We need a hollow servo actuator with harmonic gearing, sold as one sealed unit to machine builders who put it in turntables, robot wrists and handling axes. They want to bolt on one unit instead of collecting a motor, gear and bearing themselves. It runs from our separate 48 V drive. It has to give 40 N m rated, 82 N m peak and 75 rpm, and carry 20 kg about 100 mm in front of the load face. Crashes happen: allow for a 2,000 N side force that tilts the output with 172 N m. At rated torque the speed averages about 30 rpm, in 40 °C air, on a metal plate 300 mm square and 15 mm thick.

Customers run their own cables through the middle, so keep at least 16 mm clear, and nothing fast may touch them. The load must stay put at up to 82 N m when power fails, and its angle must be known at power-up without homing. No play when the torque reverses. IP65. Our own leads must unplug, at the side. Keep the body within 125 mm diameter and 155 mm length, anything fixed at the side within 110 mm of the axis (cable plugs not counted), and the mass under 5.5 kg.

Existing frames have a 98 mm locating recess and M4 screws on an 86 mm circle: either eight evenly spaced, or eight at 30° and 75° in each quarter. Tooling plates locate on 62 mm outside or 45 mm inside, with twelve M4 on 54.5 mm. We expect 300 a year. Aim for a build cost of €1,800, with no more than €10,000 for special tooling.

# The design

**What the crash and the hole ask for**

1. **Load cases.** The 20 kg payload tilts the output bearing with 20 × 9.81 × 0.1165 = 23 N m. The crash, at 172 N m with 2,000 N, therefore sizes the bearing. The peak of 82 N m sizes the gear, and the average duty sets the heat.

2. **Everything on one axis.** A motor beside the gear would leave the centre free. But even a 60 mm motor next to the 98 mm machine face makes 158 mm, and the limit is 125. So gear, motor, brake and encoders sit in line around the hole.

3. **A slow tube inside the fast shaft.** The motor shaft's 23 mm bore moves at 7 m/s at 6,000 rpm. A stainless sleeve that turns with the output shields the customer's cables. It has an 18 mm bore and is 22 mm outside, and this leads to 30 mm motor bearings.

**Ratio and motor**

4. **80 to 1.** The motor runs at 6,000 rpm, which gives 75 rpm. At 100 to 1 the output reaches only 60 rpm. At 50 to 1 and 70 per cent efficiency, 82 N m needs 82 / 35 + 0.08 = 2.4 N m, more than this motor's 1.9 N m peak. The cup has 160 teeth and the ring gear 162. Module 0.3 suits a stock hob, which saves special tooling.

5. **Torque chain.** The 0.08 N m is drag from the gear seal and bearings.

| | Motor needs | Motor gives |
|---|---|---|
| 40 N m | 40 / 56 + 0.08 = 0.79 N m | 0.9 N m |
| 82 N m | 82 / 56 + 0.08 = 1.54 N m | 1.9 N m |

The frameless motor is 90 mm across with a 24 mm stack. It draws 11.5 A rated and 24 A peak. The drive limits it to the gear's ratings.

**A cup that bends without cracking**

6. **Flexspline.** Two teeth of difference at module 0.3 need a bend of 2 × 0.3 / 2 = 0.3 mm. The tempered 42CrMo4 cup has a 0.3 mm wall. At peak torque the diaphragm's shear is highest at 38 mm diameter, where it is 0.25 mm thick: 82,000 / (2π × 19² × 0.25) = 145 MPa. Near the boss, bending adds an estimated 150 MPa, still to be tested.

7. **No play.** The ring gear's gaps are cut to the bent cup's teeth. Each wave generator is then picked by grade for its cup and ring gear. Gears become matched sets, which is the price of leaving out an adjuster.

**Output bearing inside the machine face**

8. **Crossed rollers.** Two ball rows 15 mm apart would each see 172 / 0.015 = 11.5 kN and lengthen the front. One row of forty 5 mm rollers on a 65 mm circle takes tilt and side force together. The worst roller carries about 1 kN over 3.1 mm of raceway, which is about 2,200 MPa against roughly 4,000 for hardened steel.

9. **The flange is the inner ring.** Between the cup's 52 mm room and the 63.8 mm raceway land only 5.9 mm of radius remain, too little for a flange neck and a separate ring. The outer ring is also the machine face, so the crash load reaches the customer's frame without passing through the motor housing. Its rear race half is a separate ring, so that the rollers can be dropped in.

**Holding still and knowing where**

10. **Brake on the motor shaft.** At the output a brake would need 82 N m; before the gear it needs 82 / 80 = 1.03 N m. A spring-applied 1.5 N m brake fits behind the motor.

11. **Two absolute encoders.** A ring on the motor shaft alone cannot tell which of 80 turns the output is in. A second ring sits on the sleeve. Both lie in one plane, so one board reads them across 0.5 mm.

**Shell, heat and leads**

12. **Aluminium housing, turned from tube.** Steel would add about 1.6 kg and break the 5.5 kg limit. A casting die would use up the tooling money and still leave every seat to machine.

13. **Straight sockets on the side.** The taller one reaches 100 mm from the axis, so angled ones aren't needed. Motor, brake and sockets come with finished leads. Once the sockets' plugs have gone in through the wall, the leads are laid in four housing channels and in open notches of the rear plate, and none is soldered during assembly. No lead of ours moves.

14. **Sealing.** Lip seals close the output and the sleeve's tail; a third keeps gear grease from the motor. Seven O-rings close the joints. The face screws lie outside them.

**Making 300 a year**

- Housing, shield, rear plate and cover: 6061-T6, turned, with pockets and notches milled. Bearing seats and pilots are finished true to each other.
- Flange and outer ring: 42CrMo4, turned, raceways induction hardened and ground, outside plated. The race ring is 100Cr6, hardened through and match ground to length.
- Circular spline: ductile iron with broached teeth, which therefore run out at both ends.
- Flexspline: 42CrMo4, turned, drilled, then bored and hobbed. Its dowel holes are sized together with its flange's.
- Wave plug: C45, with a milled ellipse. Motor shaft: 42CrMo4, turned and ground.
- Encoder hubs and sleeve: stainless steel, turned and ground.
- Clamp ring: 42CrMo4, turned and drilled. Encoder board: FR4, with soldered parts.
- Bought: motor, brake, bearings, rollers, seals, code rings, sockets, connectors and screws.

**Assembly and service**

1. Bond the stator into the housing, fit the sockets and lay the leads back.
2. Build the rotor with bearings, brake, rear plate and motor encoder. Slide it in from the rear, screw the plate down and join the phase plugs.
3. Close the front with three wave springs and the shield. The springs push the rotor against its rear bearing with 3 × 62 = 186 N, against an estimated 124 N pulling it toward the cup.
4. Press on the wave generator and secure it with shim and circlip.
5. Build the gear unit face down: flange, rollers, race ring, seal, cup, ring gear. Slide it on while turning the shaft with the brake released, then screw it to the shield.
6. Press in the sleeve, then fit the output encoder, tail bearing, board and cover.

Jacking threads and a puller groove let the encoder hubs, plate and brake come out from the rear.

**Check against the brief**

| Target | Verdict |
|---|---|
| 40 / 82 N m | Motor margin met: 46 / 102 N m; cup life to be tested |
| 75 rpm, 48 V | Met by the motor's rating; the drive must also supply 24 V for the brake and 5 V for the encoders |
| 30 rpm average in 40 °C | Missed: the encoder board's connectors are rated too low; the heat is also to be tested, with an estimated thermal trip at 38 rpm |
| 20 kg; 172 N m with 2,000 N | Raceway met at 2,200 MPa; whole unit to be tested |
| Hold 82 N m | Met: 1.5 × 80 = 120 N m before gear losses |
| Angle at power-up | Met by the output encoder |
| No play | To be tested on each matched set |
| 16 mm passage, shielded | Met: 18 mm |
| IP65 | To be tested |
| Leads unplug at the side | Met |
| 125 × 155 mm; 110 mm at the side | Met: 112 × 138 mm; 100 mm without cable plugs |
| 5.5 kg | 4.8 kg estimated, to be weighed |
| Frame and tooling faces | Met, both screw patterns; a 45 mm spigot may be only 2 mm long where it covers the sleeve's head |
| 300 a year | Served by turning from bar and tube |
| €1,800; €10,000 tooling | Not costed, nor is the ring gear's broach; served by the stock hob and the turned housing. Motor, brake, code rings and output seal are made to our sizes, so both sums must be worked out before release with their suppliers' prices and any tooling charges |

**Weak spots**

- Full speed at rated torque cannot be held continuously. The drive derates from 95 °C and trips at 100 °C.
- The encoder board can get almost as hot as the winding and needs 125 °C parts, but the JST GH connectors chosen are rated for only 85 °C. The trip at 38 rpm means a rise of 60 K, so at the average 30 rpm the winding reaches an estimated 40 + 60 × 30 / 38 = 87 °C or more. Before release they must be replaced with connectors rated for 125 °C, small enough for the plugs to pass through the housing wall and for all to fit under the cover. The model still has the JST GH connectors.
- Full tilt bends the sleeve against its tail bearing with an estimated 114 N. Its shank is waisted to 20 mm to keep that force down.
- Cup and flange can only be replaced as a pair, with a newly picked wave generator.

design.py (build123d, millimetres) builds the pieces and their assembly, and ends with product, the parts list, where each made piece names the folder of its shop programs. Its other words: bodies: what moves as one, the first standing still; joins: how the copies of a body hold; joints: a tree, each at 0 in the pose drawn; couples: gears, screws, belts and cables; cables: drawn only; order: each copy with the way it comes from, and how far; show: about six seconds of the product at work; stands: false if it is held, hung or bolted down; mounted: what a wall, door or bench holds; bends: pressed aside as the other moves; yearly: how many are made in a year; spec: the ratings, loads, sizes and flows of such a product; drives: what moves each axis; tools: tool points with their payload; tolerances: datums, sizes and fits that matter, by piece. Part 1 of 3:

FILE: design.py
"""Hollow-shaft servo actuator: size 20 strain wave gear, 80 to 1, with motor, brake and two encoders."""
import math

from build123d import *


# Each round piece is drawn along its own z, front to rear. A name that ends in _AT is a distance from the output face.
# Angles run from the top toward the signal socket.

# ---- Fits and edges
FIT = 0.03  # mean clearance of a pilot, H7/h6
CLOSE_FIT = 0.01  # of the pilots that centre gear and motor shaft, H7/j6, which their screws draw home: cup, ring gear and wave generator run within 0.04 of one axis
PRESS = 0.03  # interference of a pressed hub
LIGHT_PRESS = 0.015  # of a ring that is only centred by it, and is held by shoulders
BEARING_PRESS = 0.01  # k5 seat
BEARING_SLIP = 0.01  # H7 bore
BOND = 0.1  # room for adhesive, on the diameter
EDGE = 0.3  # broken edge
LEAD = 0.5  # lead-in of a fit
SEAL_LEAD = 0.8  # lead-in that an O-ring passes
FINE_STEP, SHORT_STEP, LONG_STEP = 0.02, 0.03, 0.05  # plus or minus, between the faces that set the reading gaps, the bearings' end room and the cup's diaphragm
RUN_OUT = 0.025  # of a seat to its piece's pilot
CORD, GLAND_DEPTH, GLAND_W = 1.5, 1.15, 2  # O-rings and their grooves
THIN_CORD, THIN_GLAND_DEPTH, THIN_GLAND_W = 1, 0.8, 1.4  # the O-ring behind the outer ring

# ---- Screws (ISO 4762), all set with medium thread locker, and dowels (ISO 8734)
PITCH = {3: 0.5, 4: 0.7}
CLEARANCE = {3: 3.4, 4: 4.5}
HEAD_D = {3: 5.5, 4: 7}
KEY_AF = {3: 2.5, 4: 3}
COUNTERBORE_D = {3: 6, 4: 7.5}
COUNTERBORE_DEPTH = {3: 3.3, 4: 4.5}
TAP_RUN_OUT = 3  # pitches drilled beyond a blind thread
DRILL_POINT = 118
DOWEL_D, DOWEL_L = 3, 8
DOWEL_SEAT, DOWEL_HOLE_DEPTH, DOWEL_SLIP_D = 5.5, 6.5, 3.1  # pressed length, reamed hole, hole in the mating piece
DOWEL_OUT = DOWEL_L - DOWEL_SEAT
DOWEL_SLIP_DEPTH = 2.9  # blind, so that no dowel can walk out

# ---- Crossed roller output bearing
ROLLER_D, ROLLER_L, ROLLERS, ROLLER_PCD, ROLLER_AT = 5, 4.8, 40, 65, 16.5
RACE_HALF = ROLLER_D / math.sqrt(2)  # half the diagonal of the square raceway; the rollers are picked by grade for a light preload
RACE_GAP = 1.2  # between the inner and the outer ring
RACE_FLANK = RACE_HALF - RACE_GAP / 2
INNER_LAND_D, OUTER_LAND_D = ROLLER_PCD - RACE_GAP, ROLLER_PCD + RACE_GAP
INNER_APEX_D, OUTER_APEX_D = ROLLER_PCD - 2 * RACE_HALF, ROLLER_PCD + 2 * RACE_HALF
RELIEF_W, RELIEF_D = 1.5, 57.5  # grinding relief in the inner groove
RACE_D, RACE_L = 77, 9  # rear half of the outer race; the rollers drop in through its empty seat
RACE_NIP = 0.01  # the ring gear clamps it; its length is match ground to the two seats of its own set
OUTPUT_SEAL_D, OUTPUT_SEAL_W = 73, 5

# ---- Output flange: the load face, pilots 62 h7 and 45 H7
FLANGE_D, FLANGE_L, FLANGE_LAND_AT = 62, 22, 12
RECESS_D, RECESS_DEPTH = 45, 4
FLANGE_MOUTH_D, FLANGE_MOUTH_AT, FLANGE_BORE = 26.2, 7.5, 22.5  # takes the centre sleeve
CUP_ROOM_D, CUP_PILOT_L = 52, 1.5  # the cup reaches into the flange
LOAD_PCD, LOAD_HOLES = 54.5, 12
LOAD_THREAD = 8

# ---- Outer ring: the machine face, pilot 98 h7
RING_D, RING_AT, RING_W, RING_REAR_CHAMFER = 98, 6.5, 13.5, 0.8
RING_PCD, RING_STEP = 86, 15
TIE_ANGLES = [60 + 90 * k for k in range(4)]  # the four sunk screws
MOUNT_BOLT_ANGLES = [a + s * RING_STEP for a in TIE_ANGLES for s in (-1, 2)]
MOUNT_THREAD_ANGLES = [a + s * RING_STEP for a in TIE_ANGLES for s in (-2, 1)]
UNIT_SCREW_ANGLES = [a + 3 * RING_STEP for a in TIE_ANGLES]  # from behind
RING_DOWEL_ANGLE, SPLINE_DOWEL_ANGLE = 352.5, 172.5
MOUNT_THREAD, UNIT_THREAD = 7, 8.2
TIE_SCREW_L, UNIT_SCREW_L = 30, 16
SPLINE_D, SPLINE_BAND_L = 96, 13.5  # the ring gear's band behind the outer ring

# ---- Strain wave gear, size 20
MODULE, CUP_TEETH, SPLINE_TEETH = 0.3, 160, 162
PRESSURE_ANGLE, CUP_SHIFT = 20, 4.7
RATIO = CUP_TEETH // (SPLINE_TEETH - CUP_TEETH)
WAVE = 0.3  # how far the wave generator bends the cup outward, over its balls
TOOTH_W = 8.5
# The bent wall cones out from the diaphragm, so the teeth are cut deeper toward the rim, and stand parallel to the ring gear's once they are bent
LEAD_RELIEF_L, FRONT_SHIFT, RIM_SHIFT = 5.5, 4.77, 4.42
CUP_TIP_D, CUP_END_TIP_D = 51.2, 51.05  # the tips fall off toward both ends
CUP_AT, CUP_L, CUP_BORE, CUP_WALL, CUP_CORNER, CUP_MOUTH_LEAD = 16.5, 27, 49.1, 0.3, 1, 0.15
CUP_BOSS_D, CUP_BOSS_BORE, CUP_BOSS_T = 33, 23, 2.75
DIAPHRAGM_T, DIAPHRAGM_ROOT_T, DIAPHRAGM_TAPER_D, DIAPHRAGM_FILLET = 0.25, 0.35, 38, 1  # it thickens toward the boss, where the wave bends it with 150 MPa
CUP_PCD, CUP_SCREW_L, CUP_THREAD, CUP_SCREW_STEP = 28, 10, 5, 24
CUP_DOWEL_ANGLES, CUP_DOWEL_DRILL = [0, 180], 2.8  # drilled small, and sized through cup and flange together
CUP_SCREW_ANGLES = [a + 90 + CUP_SCREW_STEP * k for a in CUP_DOWEL_ANGLES for k in range(-3, 4)]
CUP_DOWEL_SEAT, CUP_DOWEL_DEPTH, CLAMP_DOWEL_DEPTH = 4, 5, 1.7
CLAMP_T, CLAMP_BORE = 3, 22.5
SPLINE_PILOT_D, SPLINE_HOLLOW_D, SPLINE_GROOVE_Z = 70, 68, 17
SPLINE_TIP_D = 51  # over its balls the bent cup meshes 0.4 deep on the major axis, and clears these tips by 0.2 on the minor axis
WAVE_BORE, WAVE_W, WAVE_BALL, WAVE_BALLS, WAVE_INSET, WAVE_EDGE = 35.6, 7.2, 4, 23, 0.5, 0.4  # flexible bearing
SPLINE_ROOT_D = CUP_TIP_D + 2 * WAVE + MODULE / 3
PLUG_L, PLUG_CAM_L, PLUG_RIM_D = 9, 7.3, 38  # the cam is milled, since the grinder makes only round faces
SHIM_D, SHIM_T = 40, 0.5  # DIN 988; keeps the flexible bearing on the cam
KEY_W, KEY_L, KEYSEAT_DEPTH, KEYWAY_DEPTH = 2, 8, 1.2, 1  # DIN 6885 A
CLIP_T, CLIP_GROOVE_D, CLIP_GROOVE_W, CLIP_B, CLIP_LUG, CLIP_GAP = 1.5, 26.6, 1.6, 3.2, 4.7, 4.2  # DIN 471 for 28

# ---- Front shield and housing
HOUSING_D, LENGTH = 112, 138
SHOULDER_T, SHOULDER_PCD, SHOULDER_SCREWS, SHOULDER_SCREW_L = 4, 104, 12, 12
SHOULDER_THREAD, SHOULDER_DOWEL_ANGLE = 9.2, 15
SHIELD_PILOT_D, SHIELD_WEB_L, SHIELD_GROOVE_Z, SHIELD_THREAD = 96, 15.5, 9, 8.7
SHIELD_HUB_D, SHIELD_RELIEF_D, SHIELD_WALL_D, SHIELD_WALL_T = 50, 54, 34, 1.5
GEAR_SEAL_D, GEAR_SEAL_W = 40, 4
BEARING_BORE, BEARING_D, BEARING_W, BEARING_BALL, BEARING_BALLS = 30, 42, 7, 3, 22  # 61806
WASHER_D, WASHER_BORE, WASHER_T, WASHERS, WASHER_H = 41.6, 35, 0.4, 3, 2  # nested wave springs as fitted; together they outweigh the wave generator's pull into the cup
WASHER_PRELOAD = 0.3  # the nest stands 4 high when free, and is drawn this far into the bearing
WINDING_BORE, WAIST_D, REAR_BORE = 87, 82, 95  # inside the housing

# ---- Motor and shaft
STATOR_D, STATOR_BORE, STACK_L, STATOR_AT, SLOTS = 90, 56, 24, 61.5, 24
END_TURN_D, END_TURN_BORE, END_TURN_L = 85, 59, 6
AIR_GAP, MAGNET_T, POLES, ROTOR_BORE = 0.5, 3, 8, 38
SHAFT_AT, SHAFT_L, SHAFT_BORE, NOSE_D, ABUTMENT_D, COLLAR_D, COLLAR_L = 31, 91, 23, 28, 34, 41, 1
TRACK_D = 29.9  # the gear seal's track, which the front bearing passes without touching
HEXAGON_AF, HEXAGON_AT, HEXAGON_L, HEXAGON_LEAD_L = 35, 94, 12.5, 3.5  # drives the brake disc; its end tapers to below the flats
GAP_SEAL_D, GAP_SEAL_L = 22.4, 12  # the nose closes round the sleeve without touching it, and flings the grease back into the gear

# ---- Brake and rear plate
BRAKE_D, BRAKE_BORE, BRAKE_CORE_L, BRAKE_PILOT_D, BRAKE_PILOT_L = 70, 39.5, 11, 48, 2.1
END_PLAY = 0.1  # of the rear bearing between plate and brake; the wave springs take it up
ARMATURE_T, DISC_D, DISC_T, DISC_PLAY, BRAKE_COVER_T, BRAKE_GAP = 3, 57, 2.5, 0.1, 2, 0.1
COIL_BORE, COIL_D, COIL_L = 44, 55, 7
BRAKE_PCD, BRAKE_ANGLES, BRAKE_SCREW_L, BRAKE_THREAD = 60, [15, 135, 255], 8, 6
BRAKE_SPRING_PCD, BRAKE_SPRING_D, BRAKE_SPRING_L, BRAKE_SPRINGS = 63, 4, 7, 6
PLATE_AT, PLATE_D, PLATE_T, PLATE_LIP_D, PLATE_HUB_L = 112.5, 94, 6.5, 38.5, 1.7
PLATE_PCD, PLATE_ANGLES, PLATE_SCREW_L, PLATE_THREAD, PLATE_DOWEL_ANGLE = 88, [0, 75, 150, 220, 285], 12, 6.5, 180
PLATE_JACK_ANGLES = [20, 200]  # two of its screws, turned in here, lift the plate off its pilot

# ---- Cable ways: channels in the housing and open notches in the plate, so that finished leads are laid in and none is threaded
CHANNEL_W, CHANNEL_R, CHANNEL_SWEEP, CHANNEL_L = 10, 41.5, 10, 20
HARNESS_R, EARTH_R, FEED_R = 42.5, 40, 38.2  # where the leads run in them
WAY_FLOOR_R, WAY_CORNER, NARROW_WAY_W, WIDE_WAY_W = 36, 3.5, 8, 16  # the floor keeps the leads off the spinning code ring
SENSOR_ANGLE, COIL_ANGLE, MOTOR_LEAD_ANGLE = 95, 135, -105
PAIR_R, PAIR_L, PAIR_T, PAIR_H, PAIR_PITCH, PAIR_NOSE_L, PAIR_CHAMFER = 37, 20, 5.2, 12, 3.5, 5, 1.1  # the phases' plug and receptacle, mated
PAIR_PLAY, PAIR_POCKET_CORNER, PAIR_SLOT_W, PAIR_SLOT_DEPTH = 0.2, 1.7, 3.4, 3.4  # they lie on edge in a pocket of the plate, shut in by the board
EARTH_HEADING, EARTH_REACH, EARTH_SCREW_L, LUG_T, LUG_BARREL_D, LUG_L = 115, 18, 6, 0.8, 3.4, 9.7

# ---- Encoders and their board
STANDOFF_L, STANDOFF_STUD, STANDOFF_UNDERCUT, STANDOFF_AF = 8, 6, 0.75, 5.5
STANDOFF_PCD, STANDOFF_ANGLES = 76, [15, 115, 235]
BOARD_D, BOARD_BORE, BOARD_T, BOARD_HOLE, BOARD_SCREW_L = 86, 27.5, 1.6, 3.2, 6
NOTCH_W, NOTCH_R = 6, 31.5
CHIP_H, READ_GAP, CODE_T = 1, 0.5, 1.5
# Each Hall array is made for one pole width, which sets the diameter of its ring's master track; the nonius track lies inside that
MOTOR_CODE = dict(chip="iC-MU150", pole=1.5, pairs=64, tracks_apart=3.6)
OUTPUT_CODE = dict(chip="iC-MU200", pole=2, pairs=32, tracks_apart=4)  # read by two opposed arrays, whose mean is blind to a shift of the ring
MOTOR_CODE_D, MOTOR_CODE_BORE, OUTPUT_CODE_D, OUTPUT_CODE_BORE = 65, 50, 45, 28
MOTOR_HUB_NOSE_L, MOTOR_HUB_RECESS_D = 2.2, 47
HUB_JACK_PCD, HUB_JACKS = 42, 3  # M3 screws, turned in here, push the hub off the shaft without touching its code ring
OUTPUT_HUB_T, OUTPUT_HUB_L, OUTPUT_HUB_NECK_D, OUTPUT_HUB_NOSE_D, OUTPUT_HUB_PRESS = 1.2, 6, 26, 22, 0.02  # its length lets the tail bearing float clear of the cover's lip
PULLER_GROOVE_D, PULLER_GROOVE_W = 23, 1.5  # draws the hub and the tail bearing off, for a change of gear
TAIL_BEARING_D, TAIL_BEARING_W, TAIL_BEARING_BALL, TAIL_BEARING_BALLS = 27, 4, 1.6, 24  # 61704
HEADER_R, HEADER_DEEP, HEADER_H, HEADER_PITCH, PLUG_OUT = 24, 4, 4.3, 1.25, 2.5  # JST GH, side entry
SIGNAL_WAYS, SENSOR_WAYS, BRAKE_WAYS, COIL_WAYS = 10, 4, 3, 2  # four sizes, so that the plugs aren't mixed up

# ---- Centre sleeve
SLEEVE_AT, SLEEVE_HEAD_D, SLEEVE_RIM_D, SLEEVE_RIM_T = 2, 34, 38, 1
SLEEVE_STEP_D, SLEEVE_STEP_DEPTH, MOUTH_D = 29, 0.5, 24
MOUTH_L, MOUTH_BLEND = 4.8, 2  # a rounded funnel leads the user's cables into the bore
SLEEVE_BORE, SLEEVE_NECK_D, SLEEVE_NECK_L, SLEEVE_SEAT_L, SLEEVE_D, SLEEVE_TAIL_D = 18, 26, 5.2, 14.5, 22, 20
# The shank is waisted on both sides of the gap seal, so that it bends when the load tilts the flange, and its short press seat stays tight
SLEEVE_WAIST_D, SLEEVE_RAMP, SLEEVE_COLLAR_L, SLEEVE_PRESS = 20, 2, 4, 0.04

# ---- Rear cover, sunk into the housing
COVER_AT, COVER_SKIRT_L, COVER_RIM_D, COVER_RIM_T, COVER_CROWN_D, COVER_GROOVE_Z = 127, 5, 108, 3, 94, 1.5
COVER_POCKET_D, COVER_POCKET_DEPTH, COVER_HUB_D, COVER_HUB_Z = 89, 7.5, 33, 2.3
COVER_PCD, COVER_SCREWS, COVER_SCREW_L, COVER_THREAD = 102, 6, 8, 6
JACK_ANGLES = [30, 210]  # two of its screws, turned in here, lift the cover out
COVER_LIP_D, COVER_LIP_T, COVER_SEAL_D, COVER_SEAL_W = 23.5, 0.8, 26, 4

# ---- Sockets: angle, place along the axis, radius of the seat, flange, square of the M3 screws, their length, depth of their threads
SIGNAL = dict(angle=45, at=94.5, seat=54, flange=28, thick=4, screws=21.5, screw_l=10, thread=6.8)
POWER = dict(angle=-45, at=100.5, seat=54, flange=32, thick=4, screws=25, screw_l=8, thread=5)
SOCKET_CORNER, SEAT_MARGIN = 3, 0.5
SOCKET_HOLE, SOCKET_TAIL = 16, 2  # the finished plugs pass this hole
SIGNAL_COLLAR_D, SIGNAL_COLLAR_H, SIGNAL_BARREL_D, SIGNAL_BORE, SIGNAL_H, SIGNAL_FLOOR = 23, 13, 19.2, 17.4, 27.5, 20
SIGNAL_PINS, SIGNAL_PIN_R, SIGNAL_PIN_D, SIGNAL_TUBE_D, SIGNAL_TUBE_H = 12, 6.2, 1, 9, 23.5
POWER_BODY_D, POWER_BODY_H, POWER_BARREL_D, POWER_H, POWER_RIB_D, POWER_RIB_H = 29.5, 24.5, 27.8, 45, 32, 21
POWER_PAD_D, POWER_PAD_Z, POWER_PAD_H, POWER_PAD_GAP = 29, 26.5, 10.5, 3.5
POWER_BORE, POWER_FLOOR, POWER_PINS, POWER_PIN_R, POWER_PIN_D = 23, 30, 6, 4.2, 2
PIN_TAIL = 0.5
PHASE_D, BRAKE_LEAD_D, HARNESS_D, SENSOR_LEAD_D = 2, 1, 3, 2

# ---- The stack along the axis
AXIS_HEIGHT = HOUSING_D / 2
SPLINE_AT = RING_AT + RING_W
SHIELD_AT = SPLINE_AT + SPLINE_BAND_L
HOUSING_AT = SHIELD_AT + SHOULDER_T
CUP_RIM_AT = CUP_AT + CUP_L
CLAMP_AT = CUP_AT + CUP_BOSS_T
WAVE_AT = CUP_RIM_AT - WAVE_INSET - WAVE_W
PLUG_AT = WAVE_AT + WAVE_W - PLUG_CAM_L
SHIM_AT = PLUG_AT - SHIM_T
GEAR_SEAL_AT = PLUG_AT + PLUG_L + 0.8
WASHER_AT = GEAR_SEAL_AT + GEAR_SEAL_W + SHIELD_WALL_T
FRONT_BEARING_AT = WASHER_AT + WASHER_H
REAR_BEARING_AT = PLATE_AT - BRAKE_PILOT_L + END_PLAY
PLATE_REAR_AT = PLATE_AT + PLATE_T
MOTOR_HUB_AT = REAR_BEARING_AT + BEARING_W
BOARD_AT = PLATE_REAR_AT + STANDOFF_L
CODE_AT = BOARD_AT - CHIP_H - READ_GAP - CODE_T
OUTPUT_HUB_AT = CODE_AT - OUTPUT_HUB_T
TAIL_BEARING_AT = OUTPUT_HUB_AT + OUTPUT_HUB_L
PAIR_AT = BOARD_AT - PAIR_PLAY - PAIR_H
COVER_SEAT_AT = COVER_AT + COVER_SKIRT_L
SPLINE_L, HOUSING_L, SLEEVE_L, COVER_L = CUP_RIM_AT - SPLINE_AT, LENGTH - HOUSING_AT, LENGTH - SLEEVE_AT, LENGTH - COVER_AT
SHIELD_L = FRONT_BEARING_AT + BEARING_W - SHIELD_AT
KEY_Z = PLUG_AT + PLUG_L / 2 - SHAFT_AT
CLIP_GROOVE_Z = SHIM_AT - CLIP_GROOVE_W - SHAFT_AT

# ---- Turned outlines, front to rear: (diameter, z) or (diameter, z, corner); a corner above 0 is a chamfer, below 0 a radius
FLANGE_OUTSIDE = [(FLANGE_D, 0, LEAD), (FLANGE_D, FLANGE_LAND_AT), (INNER_LAND_D, FLANGE_LAND_AT, EDGE), (INNER_LAND_D, ROLLER_AT - RACE_FLANK),
                  (INNER_APEX_D, ROLLER_AT), (INNER_LAND_D, ROLLER_AT + RACE_FLANK), (INNER_LAND_D, FLANGE_L, LEAD)]
FLANGE_SEAT_AT, FLANGE_GLAND_D = FLANGE_MOUTH_AT + (FLANGE_MOUTH_D - FLANGE_BORE) / 2, SLEEVE_NECK_D + 2 * GLAND_W
FLANGE_INSIDE = [(RECESS_D, 0, LEAD), (RECESS_D, RECESS_DEPTH), (FLANGE_GLAND_D, RECESS_DEPTH), (FLANGE_GLAND_D, RECESS_DEPTH + GLAND_DEPTH),
                 (FLANGE_MOUTH_D, RECESS_DEPTH + GLAND_DEPTH, EDGE), (FLANGE_MOUTH_D, FLANGE_MOUTH_AT), (FLANGE_BORE, FLANGE_SEAT_AT), (FLANGE_BORE, CUP_AT, EDGE),
                 (CUP_BOSS_D, CUP_AT), (CUP_BOSS_D, CUP_AT + CUP_PILOT_L, EDGE), (CUP_ROOM_D, CUP_AT + CUP_PILOT_L, -0.8), (CUP_ROOM_D, FLANGE_L, LEAD)]

RING_RACE_Z, RING_SEAT_D = ROLLER_AT - RING_AT, RACE_D - LIGHT_PRESS
RING_OUTSIDE = [(RING_D, 0, LEAD), (RING_D, RING_W, RING_REAR_CHAMFER)]
RING_INSIDE = [(OUTPUT_SEAL_D, 0, LEAD), (OUTPUT_SEAL_D, OUTPUT_SEAL_W), (OUTER_LAND_D, OUTPUT_SEAL_W, EDGE), (OUTER_LAND_D, RING_RACE_Z - RACE_FLANK),
               (OUTER_APEX_D, RING_RACE_Z), (RING_SEAT_D, RING_RACE_Z), (RING_SEAT_D, RING_W, EDGE)]

RACE_OUTSIDE = [(RACE_D, 0, EDGE), (RACE_D, RACE_L, LEAD)]
RACE_INSIDE = [(OUTER_APEX_D, 0), (OUTER_LAND_D, RACE_FLANK), (OUTER_LAND_D, RACE_L, EDGE)]

SPLINE_RACE_Z, SPLINE_TOOTH_Z = ROLLER_AT + RACE_L - RACE_NIP - SPLINE_AT, SPLINE_L - TOOTH_W
SPLINE_SEAT_D = RACE_D + CLOSE_FIT
SPLINE_OUTSIDE = [(SPLINE_D, 0, LEAD), (SPLINE_D, SPLINE_BAND_L, EDGE), (SPLINE_PILOT_D - CLOSE_FIT, SPLINE_BAND_L), (SPLINE_PILOT_D - CLOSE_FIT, SPLINE_L, SEAL_LEAD)]
SPLINE_INSIDE = [(RACE_D + 2 * THIN_GLAND_W, 0), (RACE_D + 2 * THIN_GLAND_W, THIN_GLAND_DEPTH), (SPLINE_SEAT_D, THIN_GLAND_DEPTH, EDGE), (SPLINE_SEAT_D, SPLINE_RACE_Z),
                 (SPLINE_HOLLOW_D, SPLINE_RACE_Z, EDGE), (SPLINE_HOLLOW_D, SPLINE_TOOTH_Z - (SPLINE_HOLLOW_D - SPLINE_TIP_D) / 2),
                 (SPLINE_TIP_D, SPLINE_TOOTH_Z), (SPLINE_TIP_D, SPLINE_L)]

CUP_D, CUP_TOOTH_Z, CUP_RELIEF_Z, CUP_BALL_Z = CUP_BORE + 2 * CUP_WALL, CUP_L - TOOTH_W, CUP_L - LEAD_RELIEF_L, CUP_L - WAVE_INSET - WAVE_W / 2
CUP_OUTSIDE = [(CUP_BOSS_D - CLOSE_FIT, 0, EDGE), (CUP_BOSS_D - CLOSE_FIT, CUP_BOSS_T - DIAPHRAGM_ROOT_T, -DIAPHRAGM_FILLET), (DIAPHRAGM_TAPER_D, CUP_BOSS_T - DIAPHRAGM_T),
               (CUP_D, CUP_BOSS_T - DIAPHRAGM_T, -CUP_CORNER - DIAPHRAGM_T), (CUP_D, CUP_TOOTH_Z - 1.5), (CUP_END_TIP_D, CUP_TOOTH_Z), (CUP_TIP_D, CUP_RELIEF_Z),
               (CUP_TIP_D, CUP_BALL_Z), (CUP_END_TIP_D, CUP_L)]
CUP_INSIDE = [(CUP_BOSS_BORE, 0, EDGE), (CUP_BOSS_BORE, CUP_BOSS_T, EDGE), (CUP_BORE, CUP_BOSS_T, -CUP_CORNER), (CUP_BORE, CUP_L - WAVE_INSET), (CUP_BORE + 2 * CUP_MOUTH_LEAD, CUP_L)]

CLAMP_OUTSIDE = [(CUP_BOSS_D + 2 * LEAD, 0, LEAD), (CUP_BOSS_D + 2 * LEAD, CLAMP_T, EDGE)]  # its face ends where the diaphragm starts to bend
CLAMP_INSIDE = [(CLAMP_BORE, 0, EDGE), (CLAMP_BORE, CLAMP_T, EDGE)]

PLUG_BORE = NOSE_D - LIGHT_PRESS
PLUG_OUTSIDE = [(PLUG_RIM_D, 0), (PLUG_RIM_D, PLUG_L, EDGE)]
PLUG_INSIDE = [(PLUG_BORE, 0, EDGE), (PLUG_BORE, PLUG_L, EDGE)]

BEARING_SEAT_D = BEARING_D + BEARING_SLIP
SHIELD_FLOOR_Z, SHIELD_SEAL_Z, SHIELD_WASHER_Z = CUP_RIM_AT + 0.5 - SHIELD_AT, GEAR_SEAL_AT - SHIELD_AT, WASHER_AT - SHIELD_AT
SHIELD_OUTSIDE = [(HOUSING_D, 0, EDGE), (HOUSING_D, SHOULDER_T, EDGE), (SHIELD_PILOT_D - CLOSE_FIT, SHOULDER_T), (SHIELD_PILOT_D - CLOSE_FIT, SHIELD_WEB_L, SEAL_LEAD),
                  (SHIELD_HUB_D, SHIELD_WEB_L, -1), (SHIELD_HUB_D, SHIELD_L, LEAD)]
SHIELD_INSIDE = [(SPLINE_PILOT_D, 0, SEAL_LEAD), (SPLINE_PILOT_D, SHIELD_FLOOR_Z), (SHIELD_RELIEF_D, SHIELD_FLOOR_Z, EDGE), (SHIELD_RELIEF_D, SHIELD_SEAL_Z),
                 (GEAR_SEAL_D, SHIELD_SEAL_Z, LEAD), (GEAR_SEAL_D, SHIELD_SEAL_Z + GEAR_SEAL_W), (SHIELD_WALL_D, SHIELD_SEAL_Z + GEAR_SEAL_W, EDGE),
                 (SHIELD_WALL_D, SHIELD_WASHER_Z, EDGE), (BEARING_SEAT_D, SHIELD_WASHER_Z), (BEARING_SEAT_D, SHIELD_L, LEAD)]

MOUTH_Z, STACK_END_Z = SHIELD_WEB_L - SHOULDER_T + 1, STATOR_AT + STACK_L - HOUSING_AT
WAIST_Z, PLATE_Z, COVER_Z = STACK_END_Z + END_TURN_L + 1.5, PLATE_AT - HOUSING_AT, COVER_SEAT_AT - HOUSING_AT
HOUSING_OUTSIDE = [(HOUSING_D, 0, EDGE), (HOUSING_D, HOUSING_L, SEAL_LEAD)]
HOUSING_INSIDE = [(SHIELD_PILOT_D, 0, SEAL_LEAD), (SHIELD_PILOT_D, MOUTH_Z), (STATOR_D + BOND, MOUTH_Z, SEAL_LEAD), (STATOR_D + BOND, STACK_END_Z), (WINDING_BORE, STACK_END_Z, EDGE),
                  (WINDING_BORE, WAIST_Z), (WAIST_D, WAIST_Z, LEAD), (WAIST_D, PLATE_Z, EDGE), (PLATE_D, PLATE_Z), (PLATE_D, PLATE_Z + PLATE_T - 1),
                  (REAR_BORE, PLATE_Z + PLATE_T), (REAR_BORE, COVER_Z, SEAL_LEAD), (COVER_RIM_D, COVER_Z), (COVER_RIM_D, HOUSING_L, EDGE)]

JOURNAL_D = BEARING_BORE + BEARING_PRESS
NOSE_Z, FRONT_JOURNAL_Z, ROTOR_Z = PLUG_AT + PLUG_L - SHAFT_AT, FRONT_BEARING_AT + BEARING_W - SHAFT_AT, STATOR_AT - SHAFT_AT
TRACK_END_Z, HEXAGON_Z, REAR_JOURNAL_Z = WASHER_AT - SHAFT_AT, HEXAGON_AT - SHAFT_AT, REAR_BEARING_AT - SHAFT_AT
SHAFT_OUTSIDE = [(NOSE_D, 0, LEAD), (NOSE_D, NOSE_Z), (TRACK_D, NOSE_Z, EDGE), (TRACK_D, TRACK_END_Z), (JOURNAL_D, TRACK_END_Z + LEAD),
                 (JOURNAL_D, FRONT_JOURNAL_Z), (ABUTMENT_D, FRONT_JOURNAL_Z), (ABUTMENT_D, ROTOR_Z - COLLAR_L), (COLLAR_D, ROTOR_Z - COLLAR_L, EDGE), (COLLAR_D, ROTOR_Z, EDGE),
                 (ROTOR_BORE - BOND, ROTOR_Z), (ROTOR_BORE - BOND, HEXAGON_Z + HEXAGON_L - HEXAGON_LEAD_L), (ABUTMENT_D, HEXAGON_Z + HEXAGON_L), (ABUTMENT_D, REAR_JOURNAL_Z, EDGE),
                 (JOURNAL_D, REAR_JOURNAL_Z), (JOURNAL_D, SHAFT_L, EDGE)]
SHAFT_INSIDE = [(GAP_SEAL_D, 0, LEAD), (GAP_SEAL_D, GAP_SEAL_L), (SHAFT_BORE, GAP_SEAL_L + 0.2), (SHAFT_BORE, SHAFT_L, EDGE)]

PLATE_OUTSIDE = [(BRAKE_PILOT_D - FIT, -PLATE_HUB_L, LEAD), (BRAKE_PILOT_D - FIT, 0), (PLATE_D - CLOSE_FIT, 0, LEAD), (PLATE_D - CLOSE_FIT, PLATE_T, LEAD)]
PLATE_INSIDE = [(BEARING_SEAT_D, -PLATE_HUB_L, LEAD), (BEARING_SEAT_D, MOTOR_HUB_AT - PLATE_AT), (PLATE_LIP_D, MOTOR_HUB_AT - PLATE_AT), (PLATE_LIP_D, PLATE_T, EDGE)]

MOTOR_CODE_Z, MOTOR_HUB_WEB_Z = CODE_AT - MOTOR_HUB_AT, SHAFT_AT + SHAFT_L - MOTOR_HUB_AT
MOTOR_HUB_OUTSIDE = [(ABUTMENT_D, 0, EDGE), (ABUTMENT_D, MOTOR_HUB_NOSE_L), (MOTOR_CODE_D, MOTOR_HUB_NOSE_L, EDGE), (MOTOR_CODE_D, MOTOR_CODE_Z, EDGE),
                     (MOTOR_CODE_BORE - BOND, MOTOR_CODE_Z), (MOTOR_CODE_BORE - BOND, MOTOR_CODE_Z + CODE_T, EDGE)]
MOTOR_HUB_INSIDE = [(JOURNAL_D - PRESS, 0, LEAD), (JOURNAL_D - PRESS, MOTOR_HUB_WEB_Z, EDGE), (MOTOR_HUB_RECESS_D, MOTOR_HUB_WEB_Z), (MOTOR_HUB_RECESS_D, MOTOR_CODE_Z + CODE_T, EDGE)]

TAIL_JOURNAL_D, PULLER_GROOVE_Z = SLEEVE_TAIL_D + BEARING_PRESS, OUTPUT_HUB_T + CODE_T
OUTPUT_HUB_BORE = TAIL_JOURNAL_D - OUTPUT_HUB_PRESS
OUTPUT_HUB_OUTSIDE = [(OUTPUT_CODE_D, 0, EDGE), (OUTPUT_CODE_D, OUTPUT_HUB_T, EDGE), (OUTPUT_CODE_BORE - BOND, OUTPUT_HUB_T), (OUTPUT_CODE_BORE - BOND, PULLER_GROOVE_Z, EDGE),
                      (OUTPUT_HUB_NECK_D, PULLER_GROOVE_Z), (OUTPUT_HUB_NECK_D, OUTPUT_HUB_L - LEAD, EDGE), (OUTPUT_HUB_NOSE_D, OUTPUT_HUB_L - LEAD), (OUTPUT_HUB_NOSE_D, OUTPUT_HUB_L)]
OUTPUT_HUB_INSIDE = [(OUTPUT_HUB_BORE, 0, EDGE), (OUTPUT_HUB_BORE, OUTPUT_HUB_L, EDGE)]

# The shoulder at the sleeve's tail stops the encoder hub, and so sets the reading gap
SLEEVE_HEAD_L, SLEEVE_SHOULDER_Z, SLEEVE_TRACK_Z = RECESS_DEPTH - SLEEVE_AT, OUTPUT_HUB_AT - SLEEVE_AT, TAIL_BEARING_AT + TAIL_BEARING_W - SLEEVE_AT
SLEEVE_SEAT_D, TAIL_TRACK_D, FUNNEL_END_Z = FLANGE_BORE + SLEEVE_PRESS, SLEEVE_TAIL_D - FIT, MOUTH_L + (MOUTH_D - SLEEVE_BORE) / 2
SLEEVE_LEAD_Z, SLEEVE_COLLAR_Z = SLEEVE_SEAT_L + 1, SLEEVE_SHOULDER_Z - SLEEVE_COLLAR_L
SLEEVE_LAND_Z, SLEEVE_LAND_END_Z = SHAFT_AT - LEAD - SLEEVE_AT, SHAFT_AT + GAP_SEAL_L + LEAD - SLEEVE_AT
SLEEVE_WAISTS = [[(SLEEVE_D, start), (SLEEVE_WAIST_D, start + SLEEVE_RAMP), (SLEEVE_WAIST_D, end - SLEEVE_RAMP), (SLEEVE_D, end)]
                 for start, end in ((SLEEVE_LEAD_Z, SLEEVE_LAND_Z), (SLEEVE_LAND_END_Z, SLEEVE_COLLAR_Z))]
SLEEVE_OUTSIDE = [(SLEEVE_HEAD_D, 0, EDGE), (SLEEVE_HEAD_D, SLEEVE_HEAD_L - SLEEVE_RIM_T), (SLEEVE_RIM_D, SLEEVE_HEAD_L - SLEEVE_RIM_T, EDGE), (SLEEVE_RIM_D, SLEEVE_HEAD_L),
                  (SLEEVE_NECK_D, SLEEVE_HEAD_L), (SLEEVE_NECK_D, SLEEVE_NECK_L), (SLEEVE_SEAT_D, SLEEVE_NECK_L + (SLEEVE_NECK_D - FLANGE_BORE) / 2), (SLEEVE_SEAT_D, SLEEVE_SEAT_L),
                  *SLEEVE_WAISTS[0], *SLEEVE_WAISTS[1], (SLEEVE_D, SLEEVE_SHOULDER_Z, EDGE), (TAIL_JOURNAL_D, SLEEVE_SHOULDER_Z), (TAIL_JOURNAL_D, SLEEVE_TRACK_Z),
                  (TAIL_TRACK_D, SLEEVE_TRACK_Z + LEAD), (TAIL_TRACK_D, SLEEVE_L, EDGE)]
SLEEVE_INSIDE = [(SLEEVE_STEP_D, 0), (SLEEVE_STEP_D, SLEEVE_STEP_DEPTH), (MOUTH_D, SLEEVE_STEP_DEPTH, EDGE), (MOUTH_D, MOUTH_L, -MOUTH_BLEND),
                 (SLEEVE_BORE, FUNNEL_END_Z, -MOUTH_BLEND), (SLEEVE_BORE, SLEEVE_L, EDGE)]

TAIL_SEAT_D, COVER_SEAL_Z = TAIL_BEARING_D + BEARING_SLIP, COVER_L - COVER_SEAL_W
COVER_OUTSIDE = [(REAR_BORE - FIT, 0, LEAD), (REAR_BORE - FIT, COVER_SKIRT_L), (COVER_RIM_D - 0.3, COVER_SKIRT_L, EDGE), (COVER_RIM_D - 0.3, COVER_SKIRT_L + COVER_RIM_T, EDGE),
                 (COVER_CROWN_D, COVER_SKIRT_L + COVER_RIM_T), (COVER_CROWN_D, COVER_L, LEAD)]
COVER_INSIDE = [(COVER_HUB_D + 4, 0), (COVER_HUB_D + 4, COVER_HUB_Z), (TAIL_SEAT_D, COVER_HUB_Z, LEAD), (TAIL_SEAT_D, COVER_SEAL_Z - COVER_LIP_T),
                (COVER_LIP_D, COVER_SEAL_Z - COVER_LIP_T), (COVER_LIP_D, COVER_SEAL_Z), (COVER_SEAL_D, COVER_SEAL_Z), (COVER_SEAL_D, COVER_L, LEAD)]

UP = (Align.CENTER, Align.CENTER, Align.MIN)
DOWN = (Align.CENTER, Align.CENTER, Align.MAX)


# ---- Shared features
def polar(r, angle):
    return r * math.cos(math.radians(angle)), r * math.sin(math.radians(angle))


def evenly(count, first=0):
    return [first + 360 * k / count for k in range(count)]


def on_circle(pcd, angles, z=0, front=False):
    """Places on a bolt circle, looking out of a rear face or a front face."""
    return [Location((*polar(pcd / 2, a), z), (180 * front, 0, 0)) for a in angles]


def round_the_side(r, z, angles):
    """Planes on a round piece's side: x round it, y along it, z outward."""
    return [Plane((*polar(r, a), z), x_dir=polar(1, a + 90), z_dir=polar(1, a)) for a in angles]


def half_section(outside, inside):
    """The sketch that a turned piece is revolved from."""
    points = outside + inside[::-1]
    with BuildSketch(Plane.XZ) as sketch:
        with BuildLine():
            Polyline([(d / 2, z) for d, z, *_ in points], close=True)
        make_face()
        for d, z, size in (p for p in points if len(p) == 3):
            corner = sketch.vertices().sort_by_distance((d / 2, z, 0))[0]
            chamfer(corner, size) if size > 0 else fillet(corner, -size)
    return sketch.sketch


def ring_section(bore, d, z, length):
    """The sketch of a plain ring or groove."""
    return half_section([(d, z), (d, z + length)], [(bore, z), (bore, z + length)])


def gland_root(pilot):
    return pilot - 2 * GLAND_DEPTH


def drilled_depth(m, thread):
    return thread + TAP_RUN_OUT * PITCH[m]


def drill_hole(d, depth):
    """A blind hole with the drill's point, down from z = 0."""
    with BuildPart() as hole:
        with BuildSketch(Plane.XZ):
            Polygon((0, 0), (0, -depth - d / 2 / math.tan(math.radians(DRILL_POINT / 2))), (d / 2, -depth), (d / 2, 0), align=None)
        revolve(axis=Axis.Z)
    return hole.part


def tapped_hole(m, thread):
    return drill_hole(m - PITCH[m], drilled_depth(m, thread)) + Solid.make_cylinder(m / 2, thread, Plane.XY.offset(-thread))


def seat_plane(socket):
    """A socket's seat in the housing's frame: z points outward, x to the rear."""
    out = Vector(*polar(1, socket["angle"]))
    return Plane(out * socket["seat"] + Vector(0, 0, socket["at"] - HOUSING_AT), x_dir=(0, 0, 1), z_dir=out)


def tooth_outline(teeth, rows):
    """The corners of a toothed circle; rows give (diameter, width) from the inside out."""
    flank = [(d / 2, math.degrees(width / d)) for d, width in rows]
    return [polar(r, a + side * half) for a in evenly(teeth, 180 / teeth) for side in (-1, 1) for r, half in flank[::-side]]


def cup_tooth_width(d, shift):
    """Width of the cup's involute tooth at a diameter."""
    pitch_d, alpha = MODULE * CUP_TEETH, math.radians(PRESSURE_ANGLE)
    there = math.acos(pitch_d * math.cos(alpha) / d)
    return d * (MODULE * (math.pi / 2 + 2 * shift * math.tan(alpha)) / pitch_d + math.tan(alpha) - alpha - math.tan(there) + there)


def cup_gap(z, shift):
    """One gap between the cup's teeth, as the hob cuts it at that shift."""
    root = MODULE * (CUP_TEETH + 2 * shift - 2.5)
    half = [math.pi * d / CUP_TEETH / 2 - cup_tooth_width(d, shift) / 2 for d in (root + MODULE, CUP_TIP_D + 0.1)]
    side = [(root / 2, half[0] / 2), (root / 2 + MODULE / 2, half[0]), (CUP_TIP_D / 2 + 0.05, half[1])]
    return Face(Wire.make_polygon([(r, -y, z) for r, y in side] + [(r, y, z) for r, y in side[::-1]]))


def spline_gaps():
    """The ring gear's gaps take the cup's teeth without play, as these stand over the balls on the major axis."""
    return tooth_outline(SPLINE_TEETH, [(d, cup_tooth_width(d - 2 * WAVE, CUP_SHIFT)) for d in (SPLINE_TIP_D - 0.1, SPLINE_ROOT_D)])


def read_radius(code):
    """A Hall array stands midway between its ring's two tracks."""
    return code["pairs"] * code["pole"] / math.pi - code["tracks_apart"] / 2


# ---- Made pieces
def make_output_flange():
    with BuildPart() as flange:
        revolve(half_section(FLANGE_OUTSIDE, FLANGE_INSIDE), axis=Axis.Z)
        revolve(ring_section(RELIEF_D, INNER_LAND_D, ROLLER_AT - RELIEF_W / 2, RELIEF_W), axis=Axis.Z, mode=Mode.SUBTRACT)
        with Locations(on_circle(LOAD_PCD, evenly(LOAD_HOLES), front=True)):
            add(tapped_hole(4, LOAD_THREAD), mode=Mode.SUBTRACT)
        with Locations(on_circle(CUP_PCD, CUP_SCREW_ANGLES, CUP_AT)):
            add(tapped_hole(3, CUP_THREAD), mode=Mode.SUBTRACT)
        with Locations(on_circle(CUP_PCD, CUP_DOWEL_ANGLES, CUP_AT)):
            add(drill_hole(DOWEL_D, CUP_DOWEL_DEPTH), mode=Mode.SUBTRACT)
    return flange.part


def make_outer_ring():
    with BuildPart() as ring:
        revolve(half_section(RING_OUTSIDE, RING_INSIDE), axis=Axis.Z)
        with Locations(on_circle(RING_PCD, MOUNT_BOLT_ANGLES, front=True)):
            Hole(CLEARANCE[4] / 2)
        with Locations(on_circle(RING_PCD, TIE_ANGLES, front=True)):
            CounterBoreHole(CLEARANCE[4] / 2, COUNTERBORE_D[4] / 2, COUNTERBORE_DEPTH[4])
        with Locations(on_circle(RING_PCD, MOUNT_THREAD_ANGLES, front=True)):
            add(tapped_hole(4, MOUNT_THREAD), mode=Mode.SUBTRACT)
        with Locations(on_circle(RING_PCD, UNIT_SCREW_ANGLES, RING_W)):
            add(tapped_hole(4, UNIT_THREAD), mode=Mode.SUBTRACT)
        with Locations(on_circle(RING_PCD, [RING_DOWEL_ANGLE], RING_W)):
            add(drill_hole(DOWEL_D, DOWEL_HOLE_DEPTH), mode=Mode.SUBTRACT)
    return ring.part


def make_race_ring():
    with BuildPart() as ring:
        revolve(half_section(RACE_OUTSIDE, RACE_INSIDE), axis=Axis.Z)
    return ring.part


def make_circular_spline():
    with BuildPart() as spline:
        revolve(half_section(SPLINE_OUTSIDE, SPLINE_INSIDE), axis=Axis.Z)
        revolve(ring_section(gland_root(SPLINE_PILOT_D), SPLINE_PILOT_D, SPLINE_GROOVE_Z, GLAND_W), axis=Axis.Z, mode=Mode.SUBTRACT)
        with Locations(on_circle(RING_PCD, MOUNT_BOLT_ANGLES + TIE_ANGLES, SPLINE_BAND_L)):
            Hole(CLEARANCE[4] / 2)
        with Locations(on_circle(RING_PCD, UNIT_SCREW_ANGLES, SPLINE_BAND_L)):
            CounterBoreHole(CLEARANCE[4] / 2, COUNTERBORE_D[4] / 2, COUNTERBORE_DEPTH[4])
        with Locations(on_circle(RING_PCD, [RING_DOWEL_ANGLE], front=True) + on_circle(RING_PCD, [SPLINE_DOWEL_ANGLE], SPLINE_BAND_L)):
            Cylinder(DOWEL_SLIP_D / 2, DOWEL_SLIP_DEPTH, align=DOWN, mode=Mode.SUBTRACT)
        with BuildSketch():
            Polygon(spline_gaps(), align=None)
        extrude(amount=SPLINE_L, mode=Mode.SUBTRACT)
    return spline.part


def make_flexspline():
    """Round, as it is made; the wave generator bends its rim into the ring gear's teeth."""
    front, deeper = cup_gap(CUP_RELIEF_Z, FRONT_SHIFT), MODULE * (FRONT_SHIFT - RIM_SHIFT)
    gap = Solid.extrude(front, (0, 0, -TOOTH_W)) + Solid.extrude(front, (-deeper, 0, LEAD_RELIEF_L))
    with BuildPart() as cup:
        revolve(half_section(CUP_OUTSIDE, CUP_INSIDE), axis=Axis.Z)
        with Locations(on_circle(CUP_PCD, CUP_SCREW_ANGLES, CUP_BOSS_T)):
            Hole(CLEARANCE[3] / 2)
        with Locations(on_circle(CUP_PCD, CUP_DOWEL_ANGLES, CUP_BOSS_T)):
            Hole(DOWEL_D / 2)
        with PolarLocations(0, CUP_TEETH):
            add(gap, mode=Mode.SUBTRACT)
    return cup.part


def make_clamp_ring():
    with BuildPart() as ring:
        revolve(half_section(CLAMP_OUTSIDE, CLAMP_INSIDE), axis=Axis.Z)
        with Locations(on_circle(CUP_PCD, CUP_SCREW_ANGLES, CLAMP_T)):
            Hole(CLEARANCE[3] / 2)
        with Locations(on_circle(CUP_PCD, CUP_DOWEL_ANGLES, front=True)):  # blind, so that the dowels stay in
            Cylinder(DOWEL_SLIP_D / 2, CLAMP_DOWEL_DEPTH, align=DOWN, mode=Mode.SUBTRACT)
    return ring.part


def wave_axes(d):
    """Half axes of a circle that the wave generator has bent."""
    return d / 2 + WAVE, d / 2 - WAVE


def make_wave_plug():
    with BuildPart() as plug:
        revolve(half_section(PLUG_OUTSIDE, PLUG_INSIDE), axis=Axis.Z)
        with BuildSketch():
            Circle(PLUG_RIM_D)
            Ellipse(*wave_axes(WAVE_BORE + BEARING_PRESS), mode=Mode.SUBTRACT)
        extrude(amount=PLUG_CAM_L, mode=Mode.SUBTRACT)
        chamfer(plug.edges().filter_by(GeomType.ELLIPSE).sort_by(Axis.Z)[0], EDGE)
        Box(NOSE_D / 2 + KEYWAY_DEPTH, KEY_W, PLUG_L, align=(Align.MIN, Align.CENTER, Align.MIN), mode=Mode.SUBTRACT)
    return plug.part


def make_front_shield():
    with BuildPart() as shield:
        revolve(half_section(SHIELD_OUTSIDE, SHIELD_INSIDE), axis=Axis.Z)
        revolve(ring_section(gland_root(SHIELD_PILOT_D), SHIELD_PILOT_D, SHIELD_GROOVE_Z, GLAND_W), axis=Axis.Z, mode=Mode.SUBTRACT)
        with Locations(on_circle(SHOULDER_PCD, evenly(SHOULDER_SCREWS), front=True)):
            Hole(CLEARANCE[4] / 2)
        with Locations(on_circle(RING_PCD, MOUNT_BOLT_ANGLES + TIE_ANGLES, front=True)):
            add(tapped_hole(4, SHIELD_THREAD), mode=Mode.SUBTRACT)
        with Locations(on_circle(RING_PCD, [SPLINE_DOWEL_ANGLE], front=True)):
            add(drill_hole(DOWEL_D, DOWEL_HOLE_DEPTH), mode=Mode.SUBTRACT)
        with Locations(on_circle(SHOULDER_PCD, [SHOULDER_DOWEL_ANGLE], SHOULDER_T)):
            Cylinder(DOWEL_SLIP_D / 2, DOWEL_SLIP_DEPTH, align=DOWN, mode=Mode.SUBTRACT)
    return shield.part


CHANNEL_ANGLES = [SIGNAL["angle"], SENSOR_ANGLE, POWER["angle"], MOTOR_LEAD_ANGLE]

def make_housing():
    with BuildPart() as housing:
        revolve(half_section(HOUSING_OUTSIDE, HOUSING_INSIDE), axis=Axis.Z)
        with BuildSketch(Plane.XY.offset(PLATE_Z)):
            with Locations([Location((0, 0), a) for a in CHANNEL_ANGLES]):
                SlotArc(Edge.make_circle(CHANNEL_R, start_angle=-CHANNEL_SWEEP / 2, end_angle=CHANNEL_SWEEP / 2), CHANNEL_W)
        extrude(amount=-CHANNEL_L, mode=Mode.SUBTRACT)
        for pcd, angles, m, thread, dowel, z in ((SHOULDER_PCD, evenly(SHOULDER_SCREWS), 4, SHOULDER_THREAD, [SHOULDER_DOWEL_ANGLE], 0),
                                                 (PLATE_PCD, PLATE_ANGLES, 3, PLATE_THREAD, [PLATE_DOWEL_ANGLE], PLATE_Z),
                                                 (COVER_PCD, evenly(COVER_SCREWS), 3, COVER_THREAD, [], COVER_Z)):
            with Locations(on_circle(pcd, angles, z, front=z == 0)):
                add(tapped_hole(m, thread), mode=Mode.SUBTRACT)
            for place in on_circle(pcd, dowel, z, front=z == 0):
                add(place * drill_hole(DOWEL_D, DOWEL_HOLE_DEPTH), mode=Mode.SUBTRACT)
        for socket in (SIGNAL, POWER):
            side = socket["flange"] + 2 * SEAT_MARGIN
            with BuildSketch(seat_plane(socket)):
                RectangleRounded(side, side, SOCKET_CORNER + SEAT_MARGIN)
            extrude(amount=HOUSING_D / 2 - socket["seat"] + 1, mode=Mode.SUBTRACT)
            with Locations(seat_plane(socket)):
                CounterBoreHole(SOCKET_HOLE / 2, SOCKET_HOLE / 2 + GLAND_W, GLAND_DEPTH, depth=socket["seat"] - WAIST_D / 2 + 2)
                with GridLocations(socket["screws"], socket["screws"], 2, 2):
                    add(tapped_hole(3, socket["thread"]), mode=Mode.SUBTRACT)
    return housing.part


def make_motor_shaft():
    with BuildPart() as shaft:
        revolve(half_section(SHAFT_OUTSIDE, SHAFT_INSIDE), axis=Axis.Z)
        revolve(ring_section(CLIP_GROOVE_D, NOSE_D, CLIP_GROOVE_Z, CLIP_GROOVE_W), axis=Axis.Z, mode=Mode.SUBTRACT)
        with BuildSketch(Plane((NOSE_D / 2 - KEYSEAT_DEPTH, 0, KEY_Z), x_dir=(0, 0, 1), z_dir=(1, 0, 0))):
            SlotOverall(KEY_L, KEY_W)
        extrude(amount=KEYSEAT_DEPTH, mode=Mode.SUBTRACT)
        with BuildSketch(Plane.XY.offset(HEXAGON_Z)):
            Circle(ROTOR_BORE)
            RegularPolygon(HEXAGON_AF / 2, 6, major_radius=False, mode=Mode.SUBTRACT)
        extrude(amount=HEXAGON_L, mode=Mode.SUBTRACT)
    return shaft.part


def power_pin_place(angle):
    """Across the power socket's channel, and along the axis."""
    along, across = polar(POWER_PIN_R, angle)
    return -across, POWER["at"] + along


PHASE_PINS, EARTH_PIN, BRAKE_PINS = [60, 0, 300], 240, [120, 180]
PLUGS = {"Signal": (SIGNAL["angle"], SIGNAL_WAYS), "Sensor": (SENSOR_ANGLE, SENSOR_WAYS), "Brake": (POWER["angle"], BRAKE_WAYS), "Coil": (COIL_ANGLE, COIL_WAYS)}
PLUG_ANGLES = [angle for angle, _ in PLUGS.values()]
WAYS = [(SIGNAL["angle"], NARROW_WAY_W), (SENSOR_ANGLE, NARROW_WAY_W), (COIL_ANGLE, NARROW_WAY_W), (POWER["angle"], WIDE_WAY_W), (MOTOR_LEAD_ANGLE, WIDE_WAY_W)]
PAIR_ANGLE = (POWER["angle"] + MOTOR_LEAD_ANGLE) / 2
PAIR_POCKET_DEPTH, PAIR_SLOT_L = PLATE_REAR_AT - PAIR_AT, PAIR_L + WIDE_WAY_W
EARTH_WAY = Rot(0, 0, POWER["angle"]) * Location((EARTH_R, power_pin_place(EARTH_PIN)[0], 0), (0, 0, EARTH_HEADING))
EARTH_PLACE = EARTH_WAY * Location((EARTH_REACH, 0, PLATE_T), (0, 0, 180))


def make_rear_plate():
    with BuildPart() as plate:
        revolve(half_section(PLATE_OUTSIDE, PLATE_INSIDE), axis=Axis.Z)
        with Locations(on_circle(PLATE_PCD, PLATE_ANGLES, PLATE_T)):
            Hole(CLEARANCE[3] / 2)
        with Locations(on_circle(PLATE_PCD, [PLATE_DOWEL_ANGLE], front=True)):
            Cylinder(DOWEL_SLIP_D / 2, DOWEL_SLIP_DEPTH, align=DOWN, mode=Mode.SUBTRACT)
        with Locations(on_circle(BRAKE_PCD, BRAKE_ANGLES, PLATE_T)):
            CounterBoreHole(CLEARANCE[3] / 2, COUNTERBORE_D[3] / 2, COUNTERBORE_DEPTH[3])
        with Locations(on_circle(STANDOFF_PCD, STANDOFF_ANGLES, PLATE_T) + on_circle(PLATE_PCD, PLATE_JACK_ANGLES, PLATE_T) + [EARTH_PLACE]):
            Hole(3 / 2)
        with BuildSketch():
            for angle, width in WAYS:
                with Locations(Location(polar(PLATE_D / 2, angle), angle)):
                    RectangleRounded(PLATE_D - 2 * WAY_FLOOR_R, width, WAY_CORNER)
        extrude(amount=PLATE_T, mode=Mode.SUBTRACT)
        pair = Plane((*polar(PAIR_R, PAIR_ANGLE), PLATE_T), x_dir=polar(1, PAIR_ANGLE))
        with BuildSketch(pair):
            RectangleRounded(PAIR_T + PAIR_PLAY, PAIR_L + PAIR_PLAY, PAIR_POCKET_CORNER)
        extrude(amount=-PAIR_POCKET_DEPTH, mode=Mode.SUBTRACT)
        with BuildSketch(pair):
            SlotOverall(PAIR_SLOT_L, PAIR_SLOT_W, rotation=90)
        extrude(amount=-PAIR_SLOT_DEPTH, mode=Mode.SUBTRACT)
    return plate.part


def make_motor_encoder_hub():
    with BuildPart() as hub:
        revolve(half_section(MOTOR_HUB_OUTSIDE, MOTOR_HUB_INSIDE), axis=Axis.Z)
        with Locations(on_circle(HUB_JACK_PCD, evenly(HUB_JACKS), MOTOR_HUB_WEB_Z)):
            Hole(3 / 2)
    return hub.part


def make_output_encoder_hub():
    with BuildPart() as hub:
        revolve(half_section(OUTPUT_HUB_OUTSIDE, OUTPUT_HUB_INSIDE), axis=Axis.Z)
        revolve(ring_section(PULLER_GROOVE_D, OUTPUT_HUB_NECK_D, PULLER_GROOVE_Z, PULLER_GROOVE_W), axis=Axis.Z, mode=Mode.SUBTRACT)
    return hub.part


def make_centre_sleeve():
    with BuildPart() as sleeve:
        revolve(half_section(SLEEVE_OUTSIDE, SLEEVE_INSIDE), axis=Axis.Z)
    return sleeve.part


def make_rear_cover():
    with BuildPart() as cover:
        revolve(half_section(COVER_OUTSIDE, COVER_INSIDE), axis=Axis.Z)
        revolve(ring_section(gland_root(REAR_BORE), REAR_BORE, COVER_GROOVE_Z, GLAND_W), axis=Axis.Z, mode=Mode.SUBTRACT)
        revolve(ring_section(COVER_HUB_D, COVER_POCKET_D, 0, COVER_POCKET_DEPTH), axis=Axis.Z, mode=Mode.SUBTRACT)
        with Locations(on_circle(COVER_PCD, evenly(COVER_SCREWS), COVER_L)):
            Hole(CLEARANCE[3] / 2)
        with Locations(on_circle(COVER_PCD, JACK_ANGLES, COVER_L)):
            Hole(3 / 2)
    return cover.part


def board_outline():
    with BuildSketch() as outline:
        Circle(BOARD_D / 2)
        Circle(BOARD_BORE / 2, mode=Mode.SUBTRACT)
        with Locations([Location(polar(BOARD_D / 2, a), a) for a in PLUG_ANGLES]):
            SlotOverall(BOARD_D - 2 * NOTCH_R, NOTCH_W, mode=Mode.SUBTRACT)
    return outline.sketch


def make_encoder_board():
    with BuildPart() as board:
        extrude(board_outline(), amount=BOARD_T)
        with Locations(on_circle(STANDOFF_PCD, STANDOFF_ANGLES, BOARD_T)):
            Hole(BOARD_HOLE / 2)
    return board.part


# ---- Bought pieces
def make_cap_screw(m, length):
    with BuildPart() as screw:
        Cylinder(HEAD_D[m] / 2, m, align=UP)
        chamfer(screw.edges().sort_by(Axis.Z)[-1], m / 10)
        Cylinder(m / 2, length, align=DOWN)
        chamfer(screw.edges().sort_by(Axis.Z)[0], 0.12 * m)
        with BuildSketch(Plane.XY.offset(m)):
            RegularPolygon(KEY_AF[m] / 2, 6, major_radius=False)
        extrude(amount=-0.55 * m, mode=Mode.SUBTRACT)
    return screw.part


def make_dowel():
    with BuildPart() as dowel:
        Cylinder(DOWEL_D / 2, DOWEL_L, align=UP)
        chamfer(dowel.edges().filter_by(GeomType.CIRCLE), EDGE)
    return dowel.part


def make_roller():
    with BuildPart() as roller:
        Cylinder(ROLLER_D / 2, ROLLER_L)
        chamfer(roller.edges().filter_by(GeomType.CIRCLE), EDGE)
    return roller.part


def make_o_ring(bore, cord=CORD):
    with BuildPart() as ring:
        Torus((bore + cord) / 2, cord / 2)
    return ring.part


def make_lip_seal(bore, d, width):
    """The closed face lies on z = 0, the sprung lip points along +z."""
    shape = [(0.9, 0), (1, 0.1), (1, 0.9), (0.9, 1), (0.75, 1), (0.72, 0.3), (0.4, 0.3), (0.45, 0.9), (0.25, 0.95), (0, 0.72), (0.18, 0.3), (0.2, 0)]
    with BuildPart() as seal:
        with BuildSketch(Plane.XZ):
            Polygon([(bore / 2 + across * (d - bore) / 2, along * width) for across, along in shape], align=None)
        revolve(axis=Axis.Z)
    return seal.part


def make_plain_ring(bore, d, length):
    with BuildPart() as ring:
        revolve(ring_section(bore, d, 0, length), axis=Axis.Z)
        chamfer(ring.edges().filter_by(GeomType.CIRCLE), 0.2)
    return ring.part


def make_shim():
    with BuildPart() as shim:
        revolve(ring_section(NOSE_D, SHIM_D, 0, SHIM_T), axis=Axis.Z)
    return shim.part


def make_ball_bearing(bore, d, width, ball, count):
    """Its outer ring, inner ring, and balls in their cage; the seals are left out"""
    pcd, rings = (bore + d) / 2, []
    for inside, outside in ((pcd + 0.6 * ball, d), (bore, pcd - 0.6 * ball)):
        with BuildPart() as ring:
            with BuildSketch(Plane.XZ) as section:
                with Locations(((inside + outside) / 4, width / 2)):
                    Rectangle((outside - inside) / 2, width)
                chamfer(section.vertices(), ball / 10)
                with Locations((pcd / 2, width / 2)):
                    Circle(ball * 0.51, mode=Mode.SUBTRACT)
            revolve(axis=Axis.Z)
        rings.append(ring.part)
    with BuildPart() as balls:
        revolve(ring_section(pcd - ball / 3, pcd + ball / 3, width / 2 + ball / 6, ball / 2), axis=Axis.Z)
        with Locations(on_circle(pcd, evenly(count), width / 2)):
            Sphere(ball / 2)
    return *rings, balls.part


WAVE_PCD = (WAVE_BORE + CUP_BORE) / 2


def make_wave_bearing_ring(bore, d):
    """A ring of the flexible bearing, bent as it sits on the plug."""
    with BuildPart() as ring:
        with BuildSketch():
            Ellipse(*wave_axes(d))
            Ellipse(*wave_axes(bore), mode=Mode.SUBTRACT)
        extrude(amount=WAVE_W)
        rims = ring.edges().filter_by(GeomType.ELLIPSE).sort_by(SortBy.LENGTH)
        chamfer(rims[-2:] if d == CUP_BORE else rims[:2], WAVE_EDGE)
    return ring.part
